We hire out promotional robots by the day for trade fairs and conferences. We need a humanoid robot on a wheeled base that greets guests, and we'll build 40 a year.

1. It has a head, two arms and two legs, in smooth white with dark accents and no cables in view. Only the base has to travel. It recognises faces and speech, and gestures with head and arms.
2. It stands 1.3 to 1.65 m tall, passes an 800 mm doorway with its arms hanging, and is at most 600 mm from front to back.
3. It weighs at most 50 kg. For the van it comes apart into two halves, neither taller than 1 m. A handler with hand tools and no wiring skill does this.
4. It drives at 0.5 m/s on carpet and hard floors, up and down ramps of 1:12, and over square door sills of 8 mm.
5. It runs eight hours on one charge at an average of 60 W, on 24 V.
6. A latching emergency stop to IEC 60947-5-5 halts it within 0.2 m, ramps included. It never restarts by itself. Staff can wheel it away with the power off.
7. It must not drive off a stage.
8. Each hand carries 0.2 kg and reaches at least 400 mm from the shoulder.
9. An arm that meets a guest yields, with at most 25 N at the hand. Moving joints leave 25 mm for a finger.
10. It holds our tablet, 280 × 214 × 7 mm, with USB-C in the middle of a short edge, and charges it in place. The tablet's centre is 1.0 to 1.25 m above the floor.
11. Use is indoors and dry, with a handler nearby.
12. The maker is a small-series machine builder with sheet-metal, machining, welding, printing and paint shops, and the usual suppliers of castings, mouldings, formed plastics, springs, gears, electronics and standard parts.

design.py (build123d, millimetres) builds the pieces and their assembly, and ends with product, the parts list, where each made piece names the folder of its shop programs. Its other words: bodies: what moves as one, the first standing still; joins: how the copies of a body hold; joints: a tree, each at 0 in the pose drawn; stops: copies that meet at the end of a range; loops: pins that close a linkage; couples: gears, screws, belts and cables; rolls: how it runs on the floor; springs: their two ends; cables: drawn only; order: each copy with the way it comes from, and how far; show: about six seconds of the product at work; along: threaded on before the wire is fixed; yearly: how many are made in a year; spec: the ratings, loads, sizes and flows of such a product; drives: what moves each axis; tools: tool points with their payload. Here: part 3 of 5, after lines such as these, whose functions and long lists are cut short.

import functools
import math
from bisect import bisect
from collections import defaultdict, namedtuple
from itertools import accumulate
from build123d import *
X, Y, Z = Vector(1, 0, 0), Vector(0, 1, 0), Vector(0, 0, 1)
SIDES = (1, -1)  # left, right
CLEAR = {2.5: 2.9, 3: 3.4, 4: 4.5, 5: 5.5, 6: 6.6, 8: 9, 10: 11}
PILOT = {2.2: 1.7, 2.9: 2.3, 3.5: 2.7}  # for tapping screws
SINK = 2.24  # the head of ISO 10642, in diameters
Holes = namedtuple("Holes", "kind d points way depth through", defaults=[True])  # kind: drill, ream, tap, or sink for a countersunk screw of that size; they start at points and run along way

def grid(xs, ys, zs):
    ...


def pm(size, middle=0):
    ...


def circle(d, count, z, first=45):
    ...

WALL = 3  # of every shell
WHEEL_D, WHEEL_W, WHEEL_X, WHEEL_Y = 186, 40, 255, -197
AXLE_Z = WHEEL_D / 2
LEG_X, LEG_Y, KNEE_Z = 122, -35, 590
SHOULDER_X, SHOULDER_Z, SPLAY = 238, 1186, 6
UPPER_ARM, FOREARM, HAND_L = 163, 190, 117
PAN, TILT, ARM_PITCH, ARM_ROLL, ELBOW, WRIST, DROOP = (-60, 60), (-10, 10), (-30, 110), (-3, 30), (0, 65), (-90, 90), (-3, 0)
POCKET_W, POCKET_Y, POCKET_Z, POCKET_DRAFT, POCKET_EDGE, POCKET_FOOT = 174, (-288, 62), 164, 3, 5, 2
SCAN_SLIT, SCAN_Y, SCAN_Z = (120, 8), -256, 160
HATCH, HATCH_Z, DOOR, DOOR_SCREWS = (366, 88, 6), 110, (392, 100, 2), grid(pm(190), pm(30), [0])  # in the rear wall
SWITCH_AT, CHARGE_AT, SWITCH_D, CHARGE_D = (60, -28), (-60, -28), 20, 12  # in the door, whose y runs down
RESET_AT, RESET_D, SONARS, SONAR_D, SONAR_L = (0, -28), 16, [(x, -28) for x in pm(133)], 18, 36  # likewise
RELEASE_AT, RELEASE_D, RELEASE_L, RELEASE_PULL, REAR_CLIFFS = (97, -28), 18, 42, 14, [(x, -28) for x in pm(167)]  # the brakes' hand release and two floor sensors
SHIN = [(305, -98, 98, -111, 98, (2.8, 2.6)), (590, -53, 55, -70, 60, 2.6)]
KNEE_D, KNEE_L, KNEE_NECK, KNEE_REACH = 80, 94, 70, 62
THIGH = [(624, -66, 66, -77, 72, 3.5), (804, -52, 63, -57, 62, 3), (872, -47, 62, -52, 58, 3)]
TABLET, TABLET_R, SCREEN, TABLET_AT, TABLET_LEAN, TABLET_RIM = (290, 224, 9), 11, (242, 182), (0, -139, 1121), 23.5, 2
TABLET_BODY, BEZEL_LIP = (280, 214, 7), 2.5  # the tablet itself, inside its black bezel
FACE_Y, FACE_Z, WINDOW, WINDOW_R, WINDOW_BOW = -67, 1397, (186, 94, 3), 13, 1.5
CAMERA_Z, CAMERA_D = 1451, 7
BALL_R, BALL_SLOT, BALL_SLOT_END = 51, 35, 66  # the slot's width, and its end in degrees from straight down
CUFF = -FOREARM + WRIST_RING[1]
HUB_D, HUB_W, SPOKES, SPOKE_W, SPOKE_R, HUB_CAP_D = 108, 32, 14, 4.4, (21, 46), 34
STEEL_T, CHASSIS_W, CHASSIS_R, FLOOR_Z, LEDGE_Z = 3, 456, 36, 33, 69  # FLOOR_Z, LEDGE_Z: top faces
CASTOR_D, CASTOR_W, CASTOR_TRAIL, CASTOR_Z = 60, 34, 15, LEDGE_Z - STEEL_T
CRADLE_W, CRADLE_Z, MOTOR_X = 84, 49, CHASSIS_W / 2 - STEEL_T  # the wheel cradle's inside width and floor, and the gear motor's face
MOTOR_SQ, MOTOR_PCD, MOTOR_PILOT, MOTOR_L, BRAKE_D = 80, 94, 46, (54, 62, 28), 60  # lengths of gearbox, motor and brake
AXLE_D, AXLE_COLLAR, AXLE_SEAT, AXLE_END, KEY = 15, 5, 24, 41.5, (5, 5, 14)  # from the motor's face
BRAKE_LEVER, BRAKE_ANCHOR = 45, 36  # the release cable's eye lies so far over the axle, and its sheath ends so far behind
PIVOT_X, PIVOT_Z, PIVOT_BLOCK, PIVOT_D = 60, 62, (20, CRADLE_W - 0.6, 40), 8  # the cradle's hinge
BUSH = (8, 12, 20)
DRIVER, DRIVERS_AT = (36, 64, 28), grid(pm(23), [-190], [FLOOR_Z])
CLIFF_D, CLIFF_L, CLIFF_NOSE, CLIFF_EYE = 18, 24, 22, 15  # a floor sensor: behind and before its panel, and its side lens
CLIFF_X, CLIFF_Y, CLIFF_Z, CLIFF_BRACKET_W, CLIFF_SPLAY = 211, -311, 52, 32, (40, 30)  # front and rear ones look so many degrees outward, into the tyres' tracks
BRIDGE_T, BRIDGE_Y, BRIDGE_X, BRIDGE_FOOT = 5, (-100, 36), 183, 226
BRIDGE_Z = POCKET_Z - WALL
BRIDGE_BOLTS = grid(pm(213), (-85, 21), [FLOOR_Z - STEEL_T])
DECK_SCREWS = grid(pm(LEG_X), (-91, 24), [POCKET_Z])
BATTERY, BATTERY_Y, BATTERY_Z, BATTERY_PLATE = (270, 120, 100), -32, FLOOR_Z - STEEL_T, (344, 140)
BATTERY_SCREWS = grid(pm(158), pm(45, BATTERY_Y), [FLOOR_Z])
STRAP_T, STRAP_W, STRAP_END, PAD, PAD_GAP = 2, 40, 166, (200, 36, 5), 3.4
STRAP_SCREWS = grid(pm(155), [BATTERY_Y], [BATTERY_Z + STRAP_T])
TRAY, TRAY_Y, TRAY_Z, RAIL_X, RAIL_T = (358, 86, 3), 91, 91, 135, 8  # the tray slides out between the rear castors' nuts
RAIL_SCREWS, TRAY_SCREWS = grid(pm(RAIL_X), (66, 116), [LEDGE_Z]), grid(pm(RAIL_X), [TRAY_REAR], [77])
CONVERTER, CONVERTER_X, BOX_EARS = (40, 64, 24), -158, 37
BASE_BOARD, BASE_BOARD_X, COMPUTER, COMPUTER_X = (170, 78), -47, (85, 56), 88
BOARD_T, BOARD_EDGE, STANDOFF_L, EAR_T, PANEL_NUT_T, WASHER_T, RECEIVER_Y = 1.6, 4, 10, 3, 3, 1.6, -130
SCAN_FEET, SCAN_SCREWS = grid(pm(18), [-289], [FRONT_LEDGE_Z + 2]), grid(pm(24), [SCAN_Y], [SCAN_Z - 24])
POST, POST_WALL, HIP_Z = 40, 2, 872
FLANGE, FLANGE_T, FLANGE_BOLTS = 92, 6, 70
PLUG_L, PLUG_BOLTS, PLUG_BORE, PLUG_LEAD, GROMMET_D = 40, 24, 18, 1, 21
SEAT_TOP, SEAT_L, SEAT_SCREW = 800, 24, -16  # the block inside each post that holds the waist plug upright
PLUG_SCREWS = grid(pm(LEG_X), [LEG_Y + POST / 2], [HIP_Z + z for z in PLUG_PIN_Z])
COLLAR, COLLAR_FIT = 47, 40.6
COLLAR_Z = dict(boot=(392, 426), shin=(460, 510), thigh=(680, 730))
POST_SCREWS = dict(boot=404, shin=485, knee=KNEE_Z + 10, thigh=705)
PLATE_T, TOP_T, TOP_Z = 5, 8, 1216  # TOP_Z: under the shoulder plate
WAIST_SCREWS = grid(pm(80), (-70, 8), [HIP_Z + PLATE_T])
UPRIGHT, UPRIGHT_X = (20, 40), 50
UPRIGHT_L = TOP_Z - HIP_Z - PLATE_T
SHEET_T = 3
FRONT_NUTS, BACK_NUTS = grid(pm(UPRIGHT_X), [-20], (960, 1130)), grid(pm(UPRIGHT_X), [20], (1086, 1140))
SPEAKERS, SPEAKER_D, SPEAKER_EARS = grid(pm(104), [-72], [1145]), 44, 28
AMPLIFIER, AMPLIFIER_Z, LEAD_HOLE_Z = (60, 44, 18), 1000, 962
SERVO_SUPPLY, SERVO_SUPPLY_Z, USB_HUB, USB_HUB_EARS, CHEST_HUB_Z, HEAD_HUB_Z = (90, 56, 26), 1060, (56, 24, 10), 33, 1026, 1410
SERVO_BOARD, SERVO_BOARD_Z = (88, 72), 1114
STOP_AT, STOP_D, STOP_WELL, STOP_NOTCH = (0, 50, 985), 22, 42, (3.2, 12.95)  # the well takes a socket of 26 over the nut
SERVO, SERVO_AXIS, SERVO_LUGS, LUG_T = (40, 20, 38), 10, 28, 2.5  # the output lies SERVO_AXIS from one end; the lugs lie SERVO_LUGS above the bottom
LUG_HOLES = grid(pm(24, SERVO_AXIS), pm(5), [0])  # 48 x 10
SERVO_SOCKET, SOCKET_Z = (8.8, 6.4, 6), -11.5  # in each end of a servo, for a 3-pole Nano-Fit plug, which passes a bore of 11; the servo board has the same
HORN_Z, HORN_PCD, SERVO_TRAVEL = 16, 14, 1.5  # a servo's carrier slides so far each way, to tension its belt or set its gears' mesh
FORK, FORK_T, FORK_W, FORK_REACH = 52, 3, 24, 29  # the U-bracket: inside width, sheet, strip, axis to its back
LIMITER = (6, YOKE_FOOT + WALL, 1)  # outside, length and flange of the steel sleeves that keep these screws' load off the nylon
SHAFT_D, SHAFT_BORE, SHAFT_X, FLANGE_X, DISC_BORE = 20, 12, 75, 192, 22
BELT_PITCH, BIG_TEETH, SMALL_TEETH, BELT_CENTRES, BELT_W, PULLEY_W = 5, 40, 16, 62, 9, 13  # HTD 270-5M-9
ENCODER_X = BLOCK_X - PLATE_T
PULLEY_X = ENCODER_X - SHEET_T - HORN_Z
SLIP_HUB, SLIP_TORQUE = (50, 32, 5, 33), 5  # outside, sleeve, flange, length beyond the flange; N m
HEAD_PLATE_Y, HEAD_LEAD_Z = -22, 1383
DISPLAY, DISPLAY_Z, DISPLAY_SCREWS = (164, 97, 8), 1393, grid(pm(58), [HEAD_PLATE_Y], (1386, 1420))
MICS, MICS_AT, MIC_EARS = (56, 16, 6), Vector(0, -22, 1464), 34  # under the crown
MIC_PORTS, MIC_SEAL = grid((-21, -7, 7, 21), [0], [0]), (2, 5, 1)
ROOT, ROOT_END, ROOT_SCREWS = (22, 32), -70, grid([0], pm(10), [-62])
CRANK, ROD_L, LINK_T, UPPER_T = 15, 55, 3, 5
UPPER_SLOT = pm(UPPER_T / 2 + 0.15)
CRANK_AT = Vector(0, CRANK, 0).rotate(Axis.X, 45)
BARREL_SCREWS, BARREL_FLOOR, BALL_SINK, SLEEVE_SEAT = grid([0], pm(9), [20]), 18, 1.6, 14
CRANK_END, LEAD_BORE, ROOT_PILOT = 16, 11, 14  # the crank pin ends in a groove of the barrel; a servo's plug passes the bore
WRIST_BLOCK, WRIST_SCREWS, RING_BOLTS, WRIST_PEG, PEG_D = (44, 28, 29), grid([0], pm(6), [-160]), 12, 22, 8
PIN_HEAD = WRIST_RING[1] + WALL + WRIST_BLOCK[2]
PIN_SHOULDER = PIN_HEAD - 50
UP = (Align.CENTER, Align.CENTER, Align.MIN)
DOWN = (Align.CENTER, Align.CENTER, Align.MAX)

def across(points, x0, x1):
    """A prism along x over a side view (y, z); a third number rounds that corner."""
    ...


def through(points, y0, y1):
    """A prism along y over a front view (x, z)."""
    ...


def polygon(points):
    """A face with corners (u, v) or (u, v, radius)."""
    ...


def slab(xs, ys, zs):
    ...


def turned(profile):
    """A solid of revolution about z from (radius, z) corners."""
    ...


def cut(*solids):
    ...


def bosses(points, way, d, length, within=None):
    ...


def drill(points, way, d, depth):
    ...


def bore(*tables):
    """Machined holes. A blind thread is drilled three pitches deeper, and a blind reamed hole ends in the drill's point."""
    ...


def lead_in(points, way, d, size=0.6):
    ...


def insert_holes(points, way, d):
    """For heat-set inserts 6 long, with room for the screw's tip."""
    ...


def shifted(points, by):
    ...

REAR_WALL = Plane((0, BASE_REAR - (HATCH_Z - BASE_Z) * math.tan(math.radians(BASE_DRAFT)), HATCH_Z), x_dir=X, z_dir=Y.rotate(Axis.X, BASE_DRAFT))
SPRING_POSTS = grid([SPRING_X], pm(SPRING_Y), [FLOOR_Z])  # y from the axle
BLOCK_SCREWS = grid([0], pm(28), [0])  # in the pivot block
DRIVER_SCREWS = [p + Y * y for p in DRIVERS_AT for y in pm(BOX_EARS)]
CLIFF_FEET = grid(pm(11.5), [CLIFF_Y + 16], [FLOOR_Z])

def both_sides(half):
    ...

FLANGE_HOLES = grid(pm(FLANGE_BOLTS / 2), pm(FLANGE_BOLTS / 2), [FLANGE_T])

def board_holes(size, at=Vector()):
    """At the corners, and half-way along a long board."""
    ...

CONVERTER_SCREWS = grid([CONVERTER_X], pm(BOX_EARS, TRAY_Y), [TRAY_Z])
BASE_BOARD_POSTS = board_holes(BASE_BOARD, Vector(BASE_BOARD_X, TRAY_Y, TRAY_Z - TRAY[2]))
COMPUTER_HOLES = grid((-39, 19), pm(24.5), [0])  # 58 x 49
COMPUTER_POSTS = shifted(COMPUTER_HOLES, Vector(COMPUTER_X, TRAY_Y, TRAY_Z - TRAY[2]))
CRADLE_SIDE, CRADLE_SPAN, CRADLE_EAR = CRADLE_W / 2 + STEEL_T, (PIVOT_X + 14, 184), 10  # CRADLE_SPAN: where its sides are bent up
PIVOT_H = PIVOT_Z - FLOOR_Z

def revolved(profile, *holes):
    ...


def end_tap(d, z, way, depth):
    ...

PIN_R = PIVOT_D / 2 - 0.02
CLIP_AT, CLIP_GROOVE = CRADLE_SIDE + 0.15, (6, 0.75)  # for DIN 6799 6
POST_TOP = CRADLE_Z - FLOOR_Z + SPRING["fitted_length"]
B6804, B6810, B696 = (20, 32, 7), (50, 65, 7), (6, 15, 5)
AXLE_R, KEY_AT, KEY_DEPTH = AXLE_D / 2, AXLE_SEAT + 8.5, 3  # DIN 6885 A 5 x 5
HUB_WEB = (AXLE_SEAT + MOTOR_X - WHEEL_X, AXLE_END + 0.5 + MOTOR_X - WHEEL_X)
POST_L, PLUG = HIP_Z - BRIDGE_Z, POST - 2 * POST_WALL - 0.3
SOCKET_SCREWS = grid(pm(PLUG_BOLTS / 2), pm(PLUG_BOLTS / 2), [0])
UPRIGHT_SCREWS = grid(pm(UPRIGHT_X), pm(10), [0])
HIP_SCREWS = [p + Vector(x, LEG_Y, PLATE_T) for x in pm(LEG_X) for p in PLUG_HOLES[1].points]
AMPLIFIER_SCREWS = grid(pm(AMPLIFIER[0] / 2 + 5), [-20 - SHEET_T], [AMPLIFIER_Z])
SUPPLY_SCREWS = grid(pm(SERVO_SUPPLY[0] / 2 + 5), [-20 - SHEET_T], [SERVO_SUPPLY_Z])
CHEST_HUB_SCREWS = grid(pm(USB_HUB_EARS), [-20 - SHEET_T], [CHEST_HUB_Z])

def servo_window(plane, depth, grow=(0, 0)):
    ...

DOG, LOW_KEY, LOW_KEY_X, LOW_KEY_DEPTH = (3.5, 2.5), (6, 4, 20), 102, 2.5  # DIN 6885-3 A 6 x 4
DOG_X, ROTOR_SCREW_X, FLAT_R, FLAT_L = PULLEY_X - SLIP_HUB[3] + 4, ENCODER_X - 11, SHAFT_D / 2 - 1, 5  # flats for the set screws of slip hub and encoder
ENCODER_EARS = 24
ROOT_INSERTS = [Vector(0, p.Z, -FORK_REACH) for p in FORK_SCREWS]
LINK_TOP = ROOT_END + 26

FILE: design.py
def make_arm_root():
    """It joins the U-bracket to the upper link, and its shield closes the slot in the ball."""
    r = BALL_R - WALL - 1.5
    end = Vector(0, 0, -80).rotate(Axis.Y, SPLAY + ARM_ROLL[0] - BALL_SLOT_END - 4)
    with BuildPart() as root:
        add((Solid.make_sphere(r) - Solid.make_sphere(r - 2.5)).rotate(Axis.X, 90) & through([(0, 0), (end.X, end.Z), (end.X, -80), (0, -80)], *pm(BALL_SLOT / 2 + 3)))
        add(slab(pm(ROOT[0] / 2), pm(ROOT[1] / 2), (ROOT_END, -FORK_REACH)))
        insert_holes(ROOT_INSERTS, -Z, 4)
        cut(slab(UPPER_SLOT, pm(ROOT[1] / 2), (ROOT_END, LINK_TOP)))
        bosses([(0, 0, -FORK_REACH)], Z, ROOT_PILOT - 0.3, FORK_T + 0.5)  # pilot in the U-bracket, and the cable's bush
        drill([(0, 0, FORK_T + 1 - FORK_REACH)], -Z, LEAD_BORE, 50)
        cut(slab(pm(ROOT[0] / 2), pm(4.5), (ROOT_END, ROOT_SCREWS[0].Z + 12)))  # the lead turns here into the servo's socket
        drill(ROOT_SCREWS, X, PILOT[2.9], ROOT[0])
        drill(ROOT_SCREWS, -X, 3.2, ROOT[0])
    return root.part


ELBOW_SERVO = Plane((UPPER_T / 2, 0, ROD_L), x_dir=Z, z_dir=X)
UPPER_LINK_HOLES = [Holes("tap", 3, [ELBOW_SERVO.from_local_coords(p) for p in LUG_HOLES], -X, UPPER_T),
                    Holes("drill", 3, shifted(shifted(ROOT_SCREWS, Z * UPPER_ARM) + BARREL_SCREWS, X * UPPER_T / 2), -X, UPPER_T)]


def make_upper_link():
    """About the elbow."""
    top, wide = UPPER_ARM + LINK_TOP, UPPER_ARM + ROOT_END - 1
    half = [(15, 13, 2), (15, 37, 2), (24, 43, 5), (24, wide - 4, 5), (15, wide, 2), (15, top, 2), (4, top, 1.5), (4, wide + 2, 3)]
    with BuildPart() as link:
        add(across(half + [(-y, z, r) for y, z, r in half[::-1]], *pm(UPPER_T / 2)))
        servo_window(ELBOW_SERVO, UPPER_T)
        bore(*UPPER_LINK_HOLES)
    return link.part


ROD_T, ROD_X = 2, UPPER_T / 2 + HORN_Z + 0.3
PUSH_ROD_HOLES = [Holes("ream", 4.05, grid([-ROD_T / 2], [0], (0, ROD_L)), X, ROD_T)]


def make_push_rod():
    with BuildPart() as link:
        with BuildSketch(Plane.YZ):
            SlotCenterPoint((0, ROD_L / 2), (0, 0), 6)
            with Locations((0, 0), (0, ROD_L)):
                Circle(4.5)
        extrude(amount=ROD_T / 2, both=True)
        bore(*PUSH_ROD_HOLES)
    return link.part


FOREARM_LINK_HOLES = [Holes("ream", 6, [CRANK_AT - X * LINK_T / 2], X, LINK_T)]


def make_forearm_link():
    with BuildPart() as link:
        with BuildSketch(Plane.YZ):
            Circle(21)
            add(polygon([(-11, 0), (-11, WRIST_SCREWS[0].Z - 8, 3), (11, WRIST_SCREWS[0].Z - 8, 3), (11, 0)]))
            Circle(CLEAR[4] / 2, mode=Mode.SUBTRACT)
            with Locations([(p.Y, p.Z) for p in WRIST_SCREWS]):
                Circle(1.6, mode=Mode.SUBTRACT)
        extrude(amount=LINK_T / 2, both=True)
        bore(*FOREARM_LINK_HOLES)
    return link.part


CRANK_L = WRIST_BLOCK[0] / 2 + LINK_T - CRANK_END  # it runs right through the rod, which the barrel's floor keeps on it
CRANK_PIN = [(0, 1.2), (4.1, 1.2), (4.5, 0.8), (4.5, 0), (3.015, 0), (3.015, -3.4), (2.6, -3.8), (2, -3.8), (2, 0.3 - CRANK_L), (1.7, -CRANK_L), (0, -CRANK_L)]


def make_crank_pin():
    return revolved(CRANK_PIN)


PIN_END = WRIST_BLOCK[0] / 2
ELBOW_PIN = [(0, -PIN_END), (PIN_R - 0.4, -PIN_END), (PIN_R, 0.4 - PIN_END), (PIN_R, PIN_END - 0.4), (PIN_R - 0.4, PIN_END), (0, PIN_END)]
ELBOW_PIN_HOLES = [end_tap(4, s * PIN_END, -Z * s, 9) for s in SIDES]


def make_elbow_pin():
    return revolved(ELBOW_PIN, *ELBOW_PIN_HOLES)


def make_wrist_block():
    w, d, h = WRIST_BLOCK
    with BuildPart() as block:
        with Locations((0, 0, CUFF + WALL)):
            Box(w, d, h, align=UP)
        chamfer(block.edges().filter_by(Axis.X), 1)
        drill([(0, 0, CUFF)], Z, PIVOT_D + 0.1, h + WALL)
        lead_in([(0, 0, CUFF + WALL + h)], -Z, PIVOT_D + 0.1)
        drill(grid(pm(RING_BOLTS), [0], [CUFF + WALL]), Z, PILOT[2.9], 12)
        for s in SIDES:
            drill(shifted(WRIST_SCREWS, X * s * w / 2), -X * s, PILOT[2.9], 12)
    return block.part


# ---------------------------------------------------------------- boards

PLUG_H = 11  # where a lead leaves its plug
BASE_PLUGS = {"battery": (76, 16), "left power": (-30, 2.5), "right power": (-44, 2.5), "servo power": (-58, 2.5), "logic power": (68, -1), "stop": (-12, -9), "charger": (-25, -9),
              "reset": (-35, -9), "left brake": (-46, -9), "right brake": (-56, -9), "left signal": (-12, -32), "right signal": (-27, -32), "bus": (-39, -32),
              "left cliff": (-52, -32), "right cliff": (-65, -32), "left sonar": (-56, -21), "right sonar": (-69, -21), "usb": (58, -24),
              "release": (-25, -19), "left rear cliff": (68, -33), "right rear cliff": (4, -20)}
SERVO_LEADS = {-35: ("left pitch", "left roll", "left elbow", "pan"), 35: ("right pitch", "right roll", "right elbow", "tilt")}
SERVO_PLUGS = {"power": (0, -26), "bus": (0, 27), **{lead: (x, 13.5 * (k - 1.5)) for x, leads in SERVO_LEADS.items() for k, lead in enumerate(leads)}}


def bare_board(size):
    with BuildPart() as board:
        with BuildSketch():
            RectangleRounded(*size, 3)
        extrude(amount=BOARD_T)
        drill(board_holes(size), Z, 3.2, BOARD_T)
    return board.part


def make_base_board():
    return bare_board(BASE_BOARD)


def make_servo_board():
    return bare_board(SERVO_BOARD)


# ---------------------------------------------------------------- standard parts

HEADS = {"ISO4762": {5: (8.5, 5), 6: (10, 6), 8: (13, 8)}, "ISO7380": {3: (5.7, 1.65), 4: (7.6, 2.2), 5: (9.5, 2.75)}, "ISO7045": {2.5: (5, 2.1)},
         "TAPPING": {2.2: (4.2, 1.8), 2.9: (5.5, 2.4), 3.5: (6.6, 2.9)}}


def ring(bore_d, outside, height, z=0):
    return revolved([(bore_d / 2, z), (outside / 2, z), (outside / 2, z + height), (bore_d / 2, z + height)])


def hexagon(flats):
    return polygon([tuple(p)[:2] for p in circle(flats / math.cos(math.pi / 6), 6, 0, 0)])


def make_screw(standard, d, length):
    point = 0.8 * d if standard == "TAPPING" else 0.12 * d
    shank = [(0, -length), (0.1 * d if standard == "TAPPING" else d / 2 - point, -length), (d / 2, point - length)]
    if standard == "ISO10642":
        head, top = [(d / 2, (1 - SINK) * d / 2), (SINK * d / 2, 0), (0, 0)], 0
    else:
        wide, top = HEADS[standard][d]
        crown = [(wide / 2, 0.9 * top), (wide / 2 - 0.1 * top, top)] if standard == "ISO4762" else [(wide / 2, 0.3 * top), (0.4 * wide, 0.75 * top), (0.28 * wide, top)]
        head = [(d / 2, 0), (wide / 2, 0), *crown, (0, top)]
    with BuildPart() as screw:
        add(turned(shank + head))
        extrude(Plane.XY.offset(top) * hexagon(0.62 * d), amount=-0.4 * d, mode=Mode.SUBTRACT)
    return screw.part


def make_hex_bolt(d, length, flats, height):
    with BuildPart() as bolt:
        add(turned([(0, -length), (0.4 * d, -length), (d / 2, 0.1 * d - length), (d / 2, 0), (0, 0)]))
        extrude(hexagon(flats), amount=height)
    return bolt.part


def make_set_screw(d, length):
    with BuildPart() as screw:
        add(turned([(0, -length), (0.38 * d, -length), (d / 2, 0.12 * d - length), (d / 2, 0), (0, 0)]))
        extrude(hexagon(d / 2), amount=-d / 2, mode=Mode.SUBTRACT)
    return screw.part


def make_limiter():
    d, length, flange = LIMITER
    return revolved([(2.15, -length), (d / 2 - 0.3, -length), (d / 2, 0.3 - length), (d / 2, 0), (4.5, 0), (4.5, flange), (2.15, flange)])


def make_dog_screw():
    d, long = DOG
    with BuildPart() as screw:
        add(turned([(0, 7.5), (2.1, 7.5), (2.5, 7.1), (2.5, 0.4), (2.1, 0), (d / 2, 0), (d / 2, -long), (0, -long)]))
        extrude(Plane.XY.offset(7.5) * hexagon(2.5), amount=-3, mode=Mode.SUBTRACT)
    return screw.part


def make_lock_nut(d):
    flats, metal, height = {3: (5.5, 2.4, 4), 5: (8, 4.7, 6.2), 6: (10, 5.2, 7), 8: (13, 6.8, 9.2), 10: (16, 8.4, 11.4)}[d]
    with BuildPart() as nut:
        extrude(hexagon(flats), amount=metal)
        Cylinder(0.44 * flats, height, align=UP)
        drill([(0, 0, 0)], Z, d, height)
    return nut.part


def make_clinch_nut():
    return revolved([(2, -0.9), (2.7, -0.9), (2.7, 0), (3.95, 0), (3.95, 2), (2, 2)])


def make_e_clip():
    with BuildPart() as clip:
        add(ring(6, 12, 0.7))
        cut(slab((0, 7), pm(2.6), (0, 1)))
    return clip.part


def make_dowel(d, length):
    return revolved([(0, 0), (0.4 * d, 0), (d / 2, 0.1 * d), (d / 2, length - 0.1 * d), (0.4 * d, length), (0, length)])

def make_race(bearing, outer):
    bore_d, outside, width = bearing
    split = bore_d + 0.32 * (outside - bore_d)
    return ring(split + 0.2, outside, width) if outer else ring(bore_d, split, width)


def make_cable_bush():
    inside, outside = PLUG_BORE / 2, GROMMET_D / 2
    return revolved([(inside, -PLATE_T), (outside, -PLATE_T), (outside, 0), (outside + 1.5, 0), (outside + 1.5, 1.5), (inside + 0.5, 1.5), (inside, 1)])


def make_key(width, height, length):
    with BuildPart() as key:
        with BuildSketch():
            SlotOverall(length, width)
        extrude(amount=height)
    return key.part


def make_t_nut():
    """For slot 6; z = 0 is the profile's face."""
    with BuildPart() as nut:
        add(through([(-2.9, -0.8), (-2.9, -1.8), (-5, -1.8), (-5, -3.3), (-3.2, -5.2), (3.2, -5.2), (5, -3.3), (5, -1.8), (2.9, -1.8), (2.9, -0.8)], -5, 10))
        add(Solid.make_sphere(1.5).translate((0, 6, -4.6)))  # the sprung ball keeps it where it is set
        drill([(0, 0, 0)], -Z, 4, 6)
    return nut.part


def make_flanged_insert():
    return revolved([(2, -WALL), (2.83, -WALL), (2.83, 0), (4.5, 0), (4.5, 3), (2, 3)])


def make_foam_pad():
    with BuildPart() as pad:
        Box(*PAD, align=DOWN)
    return pad.part


def make_wrist_pin():
    with BuildPart() as pin:
        add(turned([(0, PIN_HEAD + 5.5), (6, PIN_HEAD + 5.5), (6.5, PIN_HEAD + 5), (6.5, PIN_HEAD), (PIVOT_D / 2, PIN_HEAD), (PIVOT_D / 2, PIN_SHOULDER), (3, PIN_SHOULDER),
                    (3, PIN_SHOULDER - 10.3), (2.3, PIN_SHOULDER - 11), (0, PIN_SHOULDER - 11)]))
        extrude(Plane.XY.offset(PIN_HEAD + 5.5) * hexagon(4), amount=-3.3, mode=Mode.SUBTRACT)
    return pin.part


def make_shoulder_screw():
    return revolved([(0, -3), (1.5, -3), (1.5, 0), (2, 0), (2, ROD_T + 0.6), (3.5, ROD_T + 0.6), (3.5, ROD_T + 3), (0, ROD_T + 3)])




def make_tyre():
    half, r = WHEEL_W / 2, WHEEL_D / 2
    return revolved([(HUB_D / 2 + 0.03, -HUB_W / 2), (HUB_D / 2 + 9, -half, 14), (r, -half, half - 0.5), (r, half, half - 0.5), (HUB_D / 2 + 9, half, 14), (HUB_D / 2 + 0.03, HUB_W / 2)])


BRAKE_END = -sum(MOTOR_L)


def make_gearmotor():
    gearbox, winding, brake = MOTOR_L
    with BuildPart() as motor:
        with BuildSketch():
            RectangleRounded(MOTOR_SQ, MOTOR_SQ, 6)
        extrude(amount=-gearbox)
        with BuildSketch(Plane.XY.offset(-gearbox)):
            RectangleRounded(MOTOR_SQ - 2, MOTOR_SQ - 2, 20)
        extrude(amount=-winding)
        bosses([(0, 0, -gearbox - winding)], -Z, BRAKE_D, brake)
        add(turned([(0, BRAKE_END), (10, BRAKE_END), (10, BRAKE_END - 3), (13, BRAKE_END - 3), (13, BRAKE_END - 5), (0, BRAKE_END - 5)]))  # the release lever turns on it
        low, high = pm(4, BRAKE_LEVER)  # a lug for the cable's sheath on either hand
        extrude(Plane.XY.offset(BRAKE_END) * polygon(both_sides([(14, 20), (BRAKE_ANCHOR, low), (BRAKE_ANCHOR, high), (BRAKE_ANCHOR - 8, high), (6, 26)])), amount=3, dir=Z)
        add([slab(sorted((s * (BRAKE_ANCHOR - 3), s * BRAKE_ANCHOR)), (low, high), (BRAKE_END - 6, BRAKE_END)) for s in SIDES])
        drill([(-BRAKE_ANCHOR, BRAKE_LEVER, BRAKE_END - 1.5)], X, 2, 2 * BRAKE_ANCHOR)
        Cylinder(MOTOR_PILOT / 2, STEEL_T, align=UP)
        drill(circle(MOTOR_PCD, 4, 0), -Z, 5, 12)
    return motor.part


def make_brake_lever():
    """Turned either way, its cam lifts the brake's armature."""
    with BuildPart() as lever:
        with BuildSketch(Plane.XY.offset(BRAKE_END - 0.2)):
            Circle(16)
            SlotCenterPoint((0, BRAKE_LEVER / 2), (0, 0), 10)
            Circle(10.05, mode=Mode.SUBTRACT)
        extrude(amount=-2.6)
    return lever.part


def make_gearmotor_shaft():
    r = AXLE_R - 0.015
    with BuildPart() as shaft:
        add(revolved([(0, STEEL_T), (10, STEEL_T), (10, AXLE_COLLAR), (r, AXLE_COLLAR), (r, AXLE_END - 0.8), (r - 0.8, AXLE_END), (0, AXLE_END)], end_tap(6, AXLE_END, -Z, 13)))
        with BuildSketch(Plane((AXLE_R, 0, KEY_AT), x_dir=Z, z_dir=X)):
            SlotOverall(KEY[2], KEY[0])
        extrude(amount=-KEY_DEPTH, mode=Mode.SUBTRACT)
    return shaft.part


CASTOR_AXLE = Vector(0, CASTOR_TRAIL, CASTOR_D / 2 - CASTOR_Z)


def make_castor_stem():
    return revolved([(0, -26), (4, -26), (4, -4), (12, -4), (12, 0), (5, 0), (5, 17), (0, 17)])


def make_castor_fork():
    """It lies between the twin wheels."""
    y, z = CASTOR_AXLE.Y, CASTOR_AXLE.Z
    with BuildPart() as fork:
        add(across([(-11, -4), (y + 12, -4, 12), (y + 12, z - 9, 9), (y - 9, z - 9, 9), (-11, -28, 6)], *pm(6.5)))
        drill([(0, 0, -4)], -Z, 8.1, 22.5)
        drill([CASTOR_AXLE - X * 6.5], X, 8.1, 13)
    return fork.part


def make_castor_wheel():
    r, half = CASTOR_D / 2, CASTOR_W / 2
    return revolved([(0, -half), (r, -half, 5), (r, -6.8, 2), (4, -6.8), (4, 6.8), (r, 6.8, 2), (r, half, 5), (0, half)])


def make_servo():
    """z = 0 is the underside of the lugs; the output turns about z."""
    length, width, height = SERVO
    with BuildPart() as servo:
        with BuildSketch(Plane((SERVO_AXIS, 0, -SERVO_LUGS))):
            RectangleRounded(length, width, 1.5)
        extrude(amount=height)
        with Locations((SERVO_AXIS, 0)):
            Box(length + 14, width - 1, LUG_T, align=UP)
        drill(LUG_HOLES, Z, 3.4, LUG_T)
        cut(*[slab(pm(SERVO_SOCKET[2], x), pm(SERVO_SOCKET[0] / 2), pm(SERVO_SOCKET[1] / 2, SOCKET_Z)) for x in pm(length / 2, SERVO_AXIS)])
    return servo.part


def make_servo_horn():
    with BuildPart() as horn:
        bosses([(0, 0, HORN_Z)], -Z, 9, HORN_Z + SERVO_LUGS - SERVO[2])  # over the 25-tooth spline
        bosses([(0, 0, HORN_Z)], -Z, 20, 3)
        drill(circle(HORN_PCD, 4, HORN_Z), -Z, 3, 3)
    return horn.part


def make_servo_lever():
    with BuildPart() as lever:
        bosses([(0, 0, HORN_Z)], -Z, 9, HORN_Z + SERVO_LUGS - SERVO[2])
        with BuildSketch(Plane.XY.offset(HORN_Z)):
            SlotCenterPoint((CRANK / 2, 0), (0, 0), 10)
        extrude(amount=-3)
        drill([(CRANK, 0, HORN_Z)], -Z, 3, 3)
    return lever.part


def pulley_r(teeth):
    return teeth * BELT_PITCH / (2 * math.pi) - 0.57


def pulley(teeth, open_side=False):
    """With open_side it has no flange at z = 0, and slides into a belt that is already in place."""
    r, rim = pulley_r(teeth), (PULLEY_W - BELT_W - 1) / 2
    low = [(r - 1, 0), (r, rim)] if open_side else [(r + 3, 0), (r + 3, rim), (r, rim)]
    add(turned([(0, 0), *low, (r, PULLEY_W - rim), (r + 3, PULLEY_W - rim), (r + 3, PULLEY_W), (0, PULLEY_W)]))
    drill(circle(2 * r - 1.1, teeth, PULLEY_W - rim), -Z, 3.1, PULLEY_W if open_side else BELT_W + 1)


def make_small_pulley():
    with BuildPart() as small:
        pulley(SMALL_TEETH, open_side=True)
        drill(circle(HORN_PCD, 4, 0), Z, 3.2, PULLEY_W)
        drill([(0, 0, 0)], Z, B696[0] + 0.02, PULLEY_W)
    return small.part


def make_big_pulley():
    with BuildPart() as big:
        pulley(BIG_TEETH)
        drill([(0, 0, 0)], Z, SLIP_HUB[1] + 0.05, PULLEY_W)
    return big.part


def make_slip_hub():
    """Flange, sleeve, pressure plate, disc spring, adjusting nut and collar; the pulley lies between its two linings."""
    (outside, sleeve, flange, length), w = SLIP_HUB, PULLEY_W
    r, bore_r = outside / 2, SHAFT_D / 2
    with BuildPart() as hub:
        add(turned([(bore_r + 0.5, -flange), (r, -flange), (r, 0), (sleeve / 2, 0), (sleeve / 2, w), (r, w), (r, w + 4), (r - 1, w + 4), (r - 6, w + 7), (r - 3, w + 7), (r - 3, w + 12),
                    (18, w + 12), (18, length), (bore_r, length), (bore_r, 0.5 - flange)]))
        cut(slab((0, bore_r + 1.7), pm(LOW_KEY[0] / 2), (-flange, length)))
        drill([(0, 0, PULLEY_X - DOG_X)], X, 5, r)
    return hub.part


def make_belt():
    """Round the big pulley at the origin and the small one toward +x."""
    def loop(thick):
        big, small = pulley_r(BIG_TEETH) + thick, pulley_r(SMALL_TEETH) + thick
        turn, far = math.degrees(math.acos((big - small) / BELT_CENTRES)), X * BELT_CENTRES
        a, b = (X * big).rotate(Axis.Z, turn), far + (X * small).rotate(Axis.Z, turn)
        c, d = Vector(b.X, -b.Y), Vector(a.X, -a.Y)
        return Face(Wire([Edge.make_line(a, b), Edge.make_three_point_arc(b, far + X * small, c), Edge.make_line(c, d), Edge.make_three_point_arc(d, -X * big, a)]))
    with BuildPart() as belt:
        extrude(Plane.XY.offset((PULLEY_W - BELT_W) / 2) * (loop(1.7) - loop(0)), amount=BELT_W, dir=Z)
    return belt.part


def make_encoder():
    with BuildPart() as encoder:
        Cylinder(18, 8, align=UP)
        with BuildSketch():
            SlotCenterToCenter(2 * ENCODER_EARS, 9)
        extrude(amount=3)
        drill([(0, 0, 0)], Z, 28.6, 8)
        drill(grid(pm(ENCODER_EARS), [0], [0]), Z, 3.4, 3)
    return encoder.part


ROTOR_COLLAR, ROTOR_SCREW = 15, Vector(SHAFT_D / 2, 0, ENCODER_X - ROTOR_SCREW_X)


def make_encoder_rotor():
    bore_r, sleeve, end = SHAFT_D / 2, 11.7, ENCODER_X - PULLEY_X - SLIP_HUB[2]
    with BuildPart() as rotor:
        add(turned([(bore_r, -PLATE_T), (sleeve, -PLATE_T), (sleeve, 0.5), (14, 0.5), (14, 8.5), (ROTOR_COLLAR, 8.5), (ROTOR_COLLAR, end), (bore_r, end)]))
        drill([ROTOR_SCREW - X], X, 3, ROTOR_COLLAR)
    return rotor.part


def eared_box(size, ears, ribs=0):
    """A boxed unit on z = 0, with a screw ear at ears and one opposite, and cooling grooves in its sides."""
    with BuildPart() as box:
        with BuildSketch():
            RectangleRounded(*size[:2], 3)
        extrude(amount=size[2])
        with BuildSketch():
            SlotCenterPoint((0, 0), ears, 10)
        extrude(amount=EAR_T)
        drill([Vector(ears), -Vector(ears)], Z, 3.4, EAR_T)
        for k in range(ribs):
            cut(*[slab(pm(4, x), pm(size[1]), (5 + 4 * k, 7 + 4 * k)) for x in pm(size[0] / 2)])
    return box.part


def make_wheel_driver():
    return eared_box(DRIVER, (0, BOX_EARS), ribs=5)


def make_converter():
    return eared_box(CONVERTER, (0, BOX_EARS), ribs=5)


def make_amplifier():
    return eared_box(AMPLIFIER, (AMPLIFIER_SCREWS[1].X, 0))


def make_servo_converter():
    return eared_box(SERVO_SUPPLY, (SUPPLY_SCREWS[1].X, 0), ribs=5)


def make_usb_hub():
    return eared_box(USB_HUB, (USB_HUB_EARS, 0))


def make_cliff_sensor():
    """z = 0 is the panel's face, and the lens looks along +x."""
    r = CLIFF_D / 2
    with BuildPart() as sensor:
        add(turned([(0, -CLIFF_L), (r, -CLIFF_L), (r, 0), (r + 2, 0), (r + 2, 3), (r, 3), (r, CLIFF_NOSE, 2), (0, CLIFF_NOSE)]))
        drill([(r, 0, CLIFF_EYE)], -X, 9, 2)
    return sensor.part


def make_release_housing():
    r, collar = RELEASE_D / 2, 6 - RELEASE_L
    return revolved([(0, -RELEASE_L), (r, -RELEASE_L), (r, 0), (r + 2, 0), (r + 2, 3), (3.05, 3), (3.05, collar + 4 + RELEASE_PULL), (6.05, collar + 4 + RELEASE_PULL), (6.05, collar - 1), (0, collar - 1)],
                    Holes("drill", 2, grid(pm(3), [0], [-RELEASE_L]), Z, 6))


def make_release_knob():
    collar = 6 - RELEASE_L
    return revolved([(0, collar), (6, collar), (6, collar + 4), (3, collar + 4), (3, 3), (6, 3), (6, 14), (16, 16, 2), (16, 22, 3), (0, 23)])


def make_microphone_board():
    inside, outside, height = MIC_SEAL
    with BuildPart() as board:
        add(eared_box(MICS, (MIC_EARS, 0)))
        bosses(MIC_PORTS, -Z, outside, height)
        drill(MIC_PORTS, -Z, inside, height)
    return board.part


SOCKET_END, SOCKET_D, PLUG_TAIL = -13, 22, 8


def connector_flange():
    with BuildPart() as flange:
        with BuildSketch():
            RectangleRounded(PLUG_BOLTS + 7, PLUG_BOLTS + 7, 3)
        extrude(amount=-EAR_T)
        bosses([(0, 0, 0)], Z, PLUG_BORE - 0.4, PLUG_TAIL)
        drill(SOCKET_SCREWS, -Z, 3.4, EAR_T)
    return flange.part


def make_waist_socket():
    """z = 0 is the underside of the post plug."""
    with BuildPart() as socket:
        add(connector_flange())
        add(turned([(0, 0), (SOCKET_D / 2, 0), (SOCKET_D / 2, SOCKET_END + 1), (SOCKET_D / 2 - 1, SOCKET_END), (0, SOCKET_END)]))
    return socket.part


def make_waist_plug():
    """z = 0 lies on its seat, and -z is up. Its funnel finds the socket after the post plug has found the post."""
    r, face = SOCKET_D / 2 + 0.1, SEAT_TOP - (HIP_Z - PLUG_L + SOCKET_END)
    with BuildPart() as plug:
        add(connector_flange())
        add(turned([(0, 0), (r + 2, 0), (r + 2, face - 7), (r + 1.2, face - 7), (r, face - 5), (r, face), (0, face)]))
    return plug.part


def make_scanner():
    with BuildPart() as scanner:
        add(eared_box((38, 38, 18), (SCAN_SCREWS[1].X, 0)))
        Cylinder(17.5, 33, align=UP)
    return scanner.part


def make_battery():
    with BuildPart() as battery:
        Box(*BATTERY, align=UP)
        fillet(battery.edges().filter_by(Axis.Y), 5)
    return battery.part


def make_computer():
    with BuildPart() as computer:
        with BuildSketch():
            RectangleRounded(*COMPUTER, 3)
        extrude(amount=BOARD_T)
        add([slab((24, 42.5), pm(7.5, y), (0, 16)) for y in (-18, 0, 18)])
        add(slab((-30, 10), (-18, 18), (0, 12)))  # heat sink
        drill(COMPUTER_HOLES, Z, 2.7, BOARD_T)
    return computer.part


def make_receiver():
    with BuildPart() as receiver:
        Box(44, 26, 14, align=UP)
        fillet(receiver.edges().filter_by(Axis.Z), 3)
    return receiver.part


def make_panel_part(d, rim, front, depth):
    """A switch or socket through a round hole; z = 0 is the panel's face."""
    return revolved([(0, -depth), (d / 2, -depth), (d / 2, 0), (rim / 2, 0), (rim / 2, front - 1), (rim / 2 - 2, front), (0, front)])


def make_panel_nut(d):
    with BuildPart() as nut:
        extrude(hexagon(d + 4), amount=PANEL_NUT_T)
        drill([(0, 0, 0)], Z, d, PANEL_NUT_T)
    return nut.part


def make_stop_button():
    with BuildPart() as button:
        add(turned([(0, -32), (11, -32), (11, 0), (14.5, 0), (14.5, 8), (9, 8), (9, 14), (20, 14), (20, 22, 6), (0, 24)]))
        add(slab(pm(STOP_NOTCH[0] / 2 - 0.15), (0, STOP_NOTCH[1] - 0.3), (-2.5, 0)))  # its lug
    return button.part


def make_speaker():
    with BuildPart() as speaker:
        add(turned([(0, 2), (SPEAKER_D / 2 - 3, 0), (SPEAKER_D / 2, 0), (SPEAKER_D / 2, 4), (14, 10), (14, 20), (0, 20)]))
        add([slab(pm(5), sorted((s * (SPEAKER_D / 2 - 2), s * (SPEAKER_EARS + 5))), (0, 2.5)) for s in SIDES])
        drill(grid([0], pm(SPEAKER_EARS), [0]), Z, 3.2, 3)
    return speaker.part


def make_tablet():
    """z = 0 is the glass."""
    with BuildPart() as tablet:
        with BuildSketch():
            RectangleRounded(*TABLET_BODY[:2], TABLET_R - 3)
        extrude(amount=-TABLET_BODY[2])
        Box(SCREEN[0] + 2.4, SCREEN[1] + 2.4, 1, align=DOWN, mode=Mode.SUBTRACT)
        margin = (TABLET_BODY[0] + SCREEN[0]) / 4
        drill([(-margin, 0, 0)], -Z, 11, 0.6)  # home button
        drill([(margin, 0, 0)], -Z, 5, 0.6)  # camera
        cut(slab(pm(7, -TABLET_BODY[0] / 2), pm(4.2), pm(1.3, -TABLET_BODY[2] / 2)))  # USB-C
    return tablet.part


def make_tablet_screen():
    with BuildPart() as screen:
        Box(*SCREEN, 1, align=DOWN)
    return screen.part


def make_face_display():
    """z = 0 is the plate that it stands on; the picture faces +z."""
    posts = [Vector(p.X, p.Z - DISPLAY_Z) for p in DISPLAY_SCREWS]
    glass = HEAD_PLATE_Y - FACE_Y - 7.5
    with BuildPart() as display:
        add(slab(pm(DISPLAY[0] / 2), pm(DISPLAY[1] / 2), (glass - DISPLAY[2], glass)))
        add(slab(pm(45), pm(28), (glass - DISPLAY[2] - 6, glass - 1)))  # its driver board
        bosses(posts, Z, 7, glass - 1)
        drill(posts, Z, 3, 7)
    return display.part


def make_camera():
    with BuildPart() as camera:
        Box(25, 8, 4, align=DOWN)
        Cylinder(CAMERA_D / 2, 10, align=UP)
    return camera.part


# ---------------------------------------------------------------- where each copy goes, and in what order

PLACES, BODIES, JOINS, ORDER = defaultdict(list), defaultdict(list), [], []
HANDS = {1: "left", -1: "right"}
HOME = Location()


def facing(point, way, x_dir=None):
    return Location(Plane(point, x_dir=x_dir, z_dir=way))


def xyz(vector):
    return [round(v, 4) for v in vector]


def copies(name, piece):
    return [place * piece for place in PLACES[name]]


class Bench:
    """Fits pieces to one body. Places and ways are given in its frame; a way is the side that a piece comes from."""

    def __init__(self, body="frame", frame=HOME, steps=ORDER):
        self.body, self.frame, self.steps = body, frame, steps

    def at(self, frame=HOME, body=None):
        return Bench(body or self.body, self.frame * frame, self.steps)

    def aside(self):
        return Bench(self.body, self.frame, [])

    def point(self, *p):
        return xyz((self.frame * Pos(Vector(*p))).position)

    def way(self, v):
        return xyz((self.frame * Pos(v)).position - self.frame.position)

    def copy(self, name, place=HOME, body=None):
        PLACES[name].append(self.frame * place)
        BODIES[body or self.body].append(f"{name}-{len(PLACES[name])}")
        return BODIES[body or self.body][-1]

    def step(self, names, way, travel):
        self.steps.append({"put": names, "from": self.way(way), "travel": travel} if self.steps else {"put": names})
        return names

    def put(self, name, place=HOME, way=Z, travel=40, **joins):
        """joins: the kind of join, and the copy that it is made with."""
        new, = self.step([self.copy(name, place)], way, travel)
        JOINS.extend([new, other, kind] for kind, other in joins.items())
        return new

    def many(self, name, points, way, travel=25, **joins):
        """Like pieces, each with its z along way."""
        new = self.step([self.copy(name, facing(p, way)) for p in points], way, travel)
        JOINS.extend([one, other, kind] for one in new for kind, other in joins.items())
        return new

    def screws(self, name, points, way, travel=None):
        """Screws whose heads bear at the points and whose shanks point along way."""
        return self.many(name, points, -way, travel or float(name.split("x")[-1]) + 2)

    def unit(self, parts, place=HOME, way=Z, travel=40):
        """A bought unit: each part's name with its body."""
        return self.step([self.copy(name, place, body) for name, body in parts.items()], way, travel)

    def bearing(self, name, place, way, housing, body, travel=15):
        outer, inner = self.unit({f"{name} outer ring": self.body, f"{name} inner ring": body}, place, way, travel)
        JOINS.append([outer, housing, "press"])
        return inner

    def fit(self, name, group, way, travel):
        self.steps.append({"group": name, "steps": group.steps})
        self.step(["@" + name], way, travel)


robot = Bench()
JOINTS, STOPS, LOOPS, COUPLES, SPRINGS, DRIVES, TOOLS, WHEELS = [], [], [], [], [], [], [], []
SERVO_RATED, SERVO_STALL, SERVO_SPEED = 2, 4.5, 300  # N m, N m, degrees a second
SERVO_CLUTCH, ELBOW_CLUTCH = 2.5, 1.6  # N m at which a servo's own clutch slips


def hinge(name, on, moves, bench, at, axis, span=None, **words):
    JOINTS.append({"name": name, "type": "hinge", "on": on, "moves": moves, "at": bench.point(at), "axis": bench.way(axis), **({"range": list(span)} if span else {}), **words})


def servo_drive(joint, servo, speed, ratio=1, slips=SERVO_CLUTCH):
    """slips: the torque at the joint at which its clutch lets go."""
    rated = min(SERVO_RATED * ratio * (1 if ratio == 1 else 0.95), slips)
    DRIVES.append({"joint": joint, "by": servo, "rated": round(rated, 1), "peak": slips, "speed": min(speed, SERVO_SPEED / ratio)})


def fit_servo(bench, body, screw, horn=HOME, case="Servo", output="Servo horn"):
    """The bench's frame is the servo's; its output belongs to body."""
    servo = bench.step([bench.copy(case), bench.copy(output, horn, body)], Z, 35)
    bench.screws(screw, shifted(LUG_HOLES, Z * LUG_T), -Z)
    return servo


# ---------------------------------------------------------------- base


def fit_castor(seat):
    """The bench's origin lies under the sheet that bears it."""
    k = len(PLACES["Castor stem"]) + 1
    fork, wheel = f"castor {k}", f"castor wheel {k}"
    parts = seat.step([seat.copy("Castor stem"), seat.copy("Castor fork", body=fork), seat.copy("Castor wheel", facing(CASTOR_AXLE, X), wheel)], -Z, 25)
    seat.put("Lock nut M10", Pos(0, 0, STEEL_T), Z, 20)
    hinge(f"castor swivel {k}", seat.body, fork, seat, Vector(), Z, holds_by="load")
    hinge(wheel, fork, wheel, seat, CASTOR_AXLE, X)
    WHEELS.append([wheel, parts[2]])


def outward(s):
    """Turns +x to that side."""
    return Rot(0, 0, 90 - 90 * s)


def fit_wheel_drive(s):
    side, wheel, cradle, lever = HANDS[s], f"{HANDS[s]} wheel", f"{HANDS[s]} cradle", f"{HANDS[s]} brake lever"
    floor = robot.at(Pos(0, WHEEL_Y, 0) * outward(s))
    foot = floor.at(Pos(PIVOT_X, 0, FLOOR_Z))
    bench = foot.aside()
    block = bench.put("Pivot block")
    for k in SIDES:
        bench.put("Bush", facing((0, k * (PIVOT_BLOCK[1] / 2 - BUSH[2]), PIVOT_H), Y * k), Y * k, BUSH[2] + 2, press=block)
    foot.fit(f"{side} pivot block", bench, Z, 30)
    foot.screws("Cap screw M5x12", shifted(BLOCK_SCREWS, -Z * STEEL_T), Z)
    posts = floor.many("Spring post", SPRING_POSTS, Z)
    floor.screws("Cap screw M5x12", shifted(SPRING_POSTS, -Z * STEEL_T), Z)

    swinging = floor.at(body=cradle)
    bench = swinging.aside()
    plate = bench.put("Wheel cradle")
    face = bench.at(facing((MOTOR_X, 0, AXLE_Z), X, Y))  # z runs outward along the axle
    motor = face.unit({"Gearmotor": cradle, "Gearmotor shaft": wheel, "Brake lever": lever}, HOME, -Z, 50)[:2]
    face.screws("Cap screw M5x12", circle(MOTOR_PCD, 4, STEEL_T), -Z)
    swinging.fit(f"{side} drive", bench, Z, 70)
    pivot = swinging.at(Pos(PIVOT_X, 0, PIVOT_Z))
    pin = pivot.put("Pivot pin", facing(Vector(), Y), Y * s, 2 * CRADLE_SIDE + 10)
    for k in SIDES:
        pivot.put("E-clip", facing(Y * k * (CLIP_AT + 0.02), Y * k, -Z), Z, 15, snap=pin)
    seats, tops = (shifted(SPRING_POSTS, Z * z) for z in (CRADLE_Z - FLOOR_Z, POST_TOP))
    springs, caps = floor.many("Cradle spring", seats, Z, 50), floor.many("Spring cap", tops, Z, 50)
    floor.screws("Cap screw M5x10", shifted(tops, Z * 4), -Z)
    hinge(cradle, "frame", cradle, pivot, Vector(), -Y, DROOP)  # it sinks only while a sill lifts the castors
    STOPS.extend({"joint": cradle, "at": at, "between": [plate, stop[0]]} for at, stop in zip(DROOP, (posts, caps)))
    SPRINGS.extend({"copy": spring, "from": [cradle, floor.point(low)], "to": ["frame", floor.point(high)]} for spring, low, high in zip(springs, seats, tops))
    hinge(lever, cradle, lever, face, Z * (BRAKE_END - 1.5), -Z * s, (0, round(math.degrees(RELEASE_PULL / BRAKE_LEVER))))
    COUPLES.append({"follows": lever, "drive": "brake release", "ratio": round(math.degrees(1 / BRAKE_LEVER), 2), "cable": True})

    along = Bench(wheel, face.frame)
    along.put("Wheel spacer")
    along.put("Key", facing((AXLE_R - KEY_DEPTH, 0, KEY_AT), X, Z), X, 10)
    bench = along.at(Pos(0, 0, WHEEL_X - MOTOR_X)).aside()
    hub = bench.put("Wheel hub")
    WHEELS.append([wheel, bench.put("Tyre", HOME, -Z, 45, glue=hub)])
    along.fit(wheel, bench, Z, 45)
    outside = along.at(Pos(0, 0, WHEEL_X - MOTOR_X + HUB_WEB[1]))
    outside.put("Hub cap")
    outside.screws("Countersunk screw M6x16", [Z * 5], -Z)
    hinge(wheel, cradle, wheel, robot, Vector(s * WHEEL_X, WHEEL_Y, AXLE_Z), X)
    DRIVES.append({"joint": wheel, "by": motor, "rated": 7.5, "peak": 12, "speed": 360, "brake": True})


def fit_battery():
    bench, top = robot.aside(), BATTERY_Z + BATTERY[2]
    bench.put("Battery plate")
    bench.put("Battery", Pos(0, BATTERY_Y, BATTERY_Z))
    padded = bench.aside()
    strap = padded.put("Battery strap")
    padded.many("Clinch nut", STRAP_SCREWS, Z, 8, press=strap)
    padded.put("Foam pad", Pos(0, BATTERY_Y, top + PAD_GAP), -Z, 110, glue=strap)
    bench.fit("strap", padded, Z, 110)
    bench.screws("Button screw M4x8", shifted(STRAP_SCREWS, -Z * (STRAP_T + STEEL_T)), Z)
    robot.fit("battery", bench, -Z, 115)
    robot.screws("Button screw M4x10", shifted(BATTERY_SCREWS, -Z * 2 * STEEL_T), Z)


def fit_electronics():
    bench = robot.aside()
    tray = bench.put("Electronics tray")
    bench.many("Standoff M3", BASE_BOARD_POSTS, Z, 12, press=tray)
    bench.many("Standoff M2.5", COMPUTER_POSTS, Z, 12, press=tray)
    board_z = TRAY_Z - TRAY[2] + STANDOFF_L
    bench.put("Base board", Pos(BASE_BOARD_X, TRAY_Y, board_z))
    bench.screws("Button screw M3x8", shifted(BASE_BOARD_POSTS, Z * (STANDOFF_L + BOARD_T)), -Z)
    bench.put("Computer", Pos(COMPUTER_X, TRAY_Y, board_z))
    bench.screws("Pan screw M2.5x8", shifted(COMPUTER_POSTS, Z * (STANDOFF_L + BOARD_T)), -Z)
    bench.put("Converter", Pos(CONVERTER_X, TRAY_Y, TRAY_Z))
    bench.screws("Button screw M3x6", shifted(CONVERTER_SCREWS, Z * EAR_T), -Z)
    robot.fit("electronics", bench, Y, 180)
    robot.screws("Button screw M4x10", shifted(TRAY_SCREWS, Y * TRAY[2]), -Y)

    wall = robot.at(Location(REAR_WALL))
    bench = wall.aside()
    bench.put("Service door")
    for name, d, at in (("Main switch", SWITCH_D, SWITCH_AT), ("Charge socket", CHARGE_D, CHARGE_AT), ("Reset button", RESET_D, RESET_AT), *(("Sonar", SONAR_D, p) for p in SONARS)):
        fit_panel_part(bench, name, d, Pos(*at, DOOR[2]), DOOR[2])
    for s in SIDES:
        fit_panel_part(bench, "Cliff sensor", CLIFF_D, Pos(*REAR_CLIFFS[s > 0], DOOR[2]) * Rot(0, 0, 90 - s * CLIFF_SPLAY[1]), DOOR[2])
    release = bench.at(Pos(*RELEASE_AT, DOOR[2]))
    pull = release.unit({"Release housing": "frame", "Release knob": "brake release"}, HOME, Z, RELEASE_L + 5)
    release.put(f"Panel nut M{RELEASE_D}", Pos(0, 0, -DOOR[2] - PANEL_NUT_T), -Z, RELEASE_L)
    JOINTS.append({"name": "brake release", "type": "slide", "on": "frame", "moves": "brake release", "at": release.point(Vector()), "axis": release.way(Z), "range": [0, RELEASE_PULL], "holds_by": pull})
    STOPS.extend({"joint": "brake release", "at": at, "between": pull} for at in (0, RELEASE_PULL))
    wall.fit("door", bench, Z, 45)
    wall.screws("Button screw M4x8", shifted(DOOR_SCREWS, Z * DOOR[2]), -Z)


def fit_floor():
    """What else stands on the chassis."""
    robot.step([robot.copy("Tray rail", Pos(x, 0, 0)) for x in pm(RAIL_X)], Z, 20)
    robot.screws("Button screw M4x10", shifted(RAIL_SCREWS, -Z * STEEL_T), Z)
    robot.many("Wheel driver", DRIVERS_AT, Z)
    robot.screws("Button screw M3x6", shifted(DRIVER_SCREWS, Z * EAR_T), -Z)
    for s in SIDES:
        corner = robot.at(Pos(s * CLIFF_X, 0, 0))
        corner.put("Sensor bracket")
        corner.screws("Button screw M3x6", shifted(CLIFF_FEET, Z * 2), -Z)
        fit_panel_part(corner, "Cliff sensor", CLIFF_D, facing((0, CLIFF_Y, CLIFF_Z), -Y, -Z.rotate(Axis.Y, -s * CLIFF_SPLAY[0])), 2, CLIFF_L + 2)
    robot.put("Radio receiver", Pos(0, RECEIVER_Y, FLOOR_Z), Z, 110, glue="Chassis-1")
    bench = robot.aside()
    bench.many("Clinch nut", SCAN_FEET, Z, 8, press=bench.put("Scanner bracket"))
    bench.put("Laser scanner", Pos(0, SCAN_Y, SCAN_SCREWS[0].Z))
    bench.screws("Button screw M3x10", shifted(SCAN_SCREWS, Z * EAR_T), -Z)
    bench.many("Lock nut M3", shifted(SCAN_SCREWS, -Z * 2), -Z, 8)
    robot.fit("scanner", bench, Z, 70)
    robot.screws("Button screw M4x8", shifted(SCAN_FEET, -Z * (2 + STEEL_T)), Z)


def fit_panel_part(bench, name, d, place, thickness, behind=32):
    bench.at(place).put(name, HOME, Z, 40)
    bench.at(place).put(f"Panel nut M{d}", Pos(0, 0, -thickness - PANEL_NUT_T), -Z, behind)


def fit_bridge():
    """With the tray drawn and the four bolts out, the whole figure lifts off the chassis with the base shell, and the drives lie open."""
    bench = robot.aside()
    bench.put("Leg bridge")
    for s in SIDES:
        leg = bench.at(Pos(s * LEG_X, LEG_Y, BRIDGE_Z))
        welded = leg.aside()
        welded.put("Post flange", HOME, -Z, 10, weld=welded.put("Leg post"))
        holder = welded.at(Pos(0, 0, SEAT_TOP - BRIDGE_Z))
        wired = holder.aside()
        block = wired.put("Connector seat")
        for k in SIDES:
            wired.many("Insert M3", [Vector(0, k * PLUG / 2, SEAT_SCREW)], Y * k, 8, press=block)
        wired.put("Waist plug", facing(Vector(), -Z), Z, 15)
        wired.screws("Tapping screw 2.9x9.5", shifted(SOCKET_SCREWS, Z * EAR_T), -Z)
        holder.fit(f"{HANDS[s]} waist plug", wired, Z, HIP_Z - SEAT_TOP + SEAT_L + 5)
        for k in SIDES:
            holder.screws("Countersunk screw M3x8", [Vector(0, k * POST / 2, SEAT_SCREW)], -Y * k)
        leg.fit(f"{HANDS[s]} post", welded, Z, 20)
        leg.screws("Cap screw M8x25", FLANGE_HOLES, -Z)
        leg.many("Lock nut M8", shifted(FLANGE_HOLES, -Z * (FLANGE_T + BRIDGE_T)), -Z, 18)
    skin = bench.aside()
    shell = skin.put("Base shell")
    skin.put("Slot band", HOME, -Y, 100, glue=shell)
    skin.at(Location(REAR_WALL)).many("Flanged insert", shifted(DOOR_SCREWS, -Z * WALL), -Z, 8, press=shell)
    bench.fit("base shell", skin, Z, HIP_Z)
    bench.screws("Button screw M4x10", DECK_SCREWS, -Z)
    robot.fit("bridge", bench, Z, 170)
    robot.screws("Hex bolt M6x10", BRIDGE_BOLTS, Z)

# ---------------------------------------------------------------- legs and torso


def fit_leg(s):
    side, leg = HANDS[s].capitalize(), robot.at(Pos(s * LEG_X, LEG_Y, 0))
    screw = lambda shell: leg.screws("Tapping screw 3.5x9.5", [Vector(0, COLLAR / 2, POST_SCREWS[shell])], -Y, 75)
    bench = leg.aside()
    boot = bench.put(f"{side} boot")
    bench.put(f"{side} toe band", HOME, (Z - Y).normalized(), 60, glue=boot)
    bench.put(f"{side} crescent", HOME, -Y, 20, glue=boot)
    bench.put(f"{side} ankle cap", HOME, X * s, 20, glue=boot)
    leg.fit(f"{HANDS[s]} boot", bench, Z, HIP_Z - POCKET_Z + 5)
    screw("boot")
    leg.put(f"{side} shin", HOME, Z, HIP_Z - SHIN[0][0])
    screw("shin")
    leg.put("Knee", Pos(0, 0, KNEE_Z), Z, HIP_Z - KNEE_Z + KNEE_REACH + 5)
    screw("knee")
    leg.put(f"{side} thigh", HOME, Z, HIP_Z - THIGH[0][0] + 5)
    screw("thigh")
    leg.put("Hip filler", Pos(0, 0, COLLAR_Z["thigh"][1]), Z, 150)


def fit_waist():
    bench = robot.aside()
    bench.many("Insert M4", shifted(WAIST_SCREWS, -Z * PLATE_T), Z, 8, press=bench.put("Pelvis"))
    robot.fit("pelvis", bench, Z, 100)

    bench = robot.aside()
    hip = bench.at(Pos(0, 0, HIP_Z))
    hip.many("Cable bush", grid(pm(LEG_X), [LEG_Y], [PLATE_T]), Z, 10, press=hip.put("Hip plate"))
    hip.step([hip.copy("Post plug", Pos(x, LEG_Y, 0)) for x in pm(LEG_X)], -Z, 10)
    hip.screws("Cap screw M5x16", HIP_SCREWS, -Z)
    for x in pm(LEG_X):
        under = hip.at(Pos(x, LEG_Y, -PLUG_L))
        under.put("Waist socket", HOME, -Z, 15)
        under.screws("Button screw M3x8", shifted(SOCKET_SCREWS, -Z * EAR_T), Z)
    hip.step([hip.copy("Upright", Pos(x, 0, PLATE_T)) for x in pm(UPRIGHT_X)], Z, 20)
    hip.screws("Cap screw M5x16", UPRIGHT_SCREWS, Z)
    for p in sorted(FRONT_NUTS + BACK_NUTS, key=lambda p: p.Z):
        bench.put("T-nut", facing(p, Y * p.Y, X), Z, TOP_Z - p.Z + 10)
    bench.put("Front plate", HOME, -Y)
    bench.screws("Button screw M4x8", shifted(FRONT_NUTS, -Y * SHEET_T), Y)
    bench.put("Amplifier", facing((0, AMPLIFIER_SCREWS[0].Y, AMPLIFIER_Z), -Y, X), -Y)
    bench.screws("Button screw M3x6", shifted(AMPLIFIER_SCREWS, -Y * EAR_T), Y)
    bench.put("Servo converter", facing((0, SUPPLY_SCREWS[0].Y, SERVO_SUPPLY_Z), -Y, X), -Y)
    bench.screws("Button screw M3x8", shifted(SUPPLY_SCREWS, -Y * EAR_T), Y)
    bench.put("USB hub", facing((0, CHEST_HUB_SCREWS[0].Y + SHEET_T, CHEST_HUB_Z), Y, X), Y)
    bench.screws("Button screw M3x6", shifted(CHEST_HUB_SCREWS, Y * (SHEET_T + EAR_T)), -Y)
    robot.fit("spine", bench, Z, PLUG_L - SOCKET_END + 35)
    robot.screws("Button screw M5x10", PLUG_SCREWS, -Y, 100)

    bench = robot.aside()
    bench.put("Belly")
    fit_panel_part(bench, "Stop button", STOP_D, facing(STOP_AT, Y, X), 4)
    robot.fit("belly", bench, Z, UPRIGHT_L + 5)
    robot.screws("Button screw M4x16", shifted(WAIST_SCREWS, Z * 5), -Z)
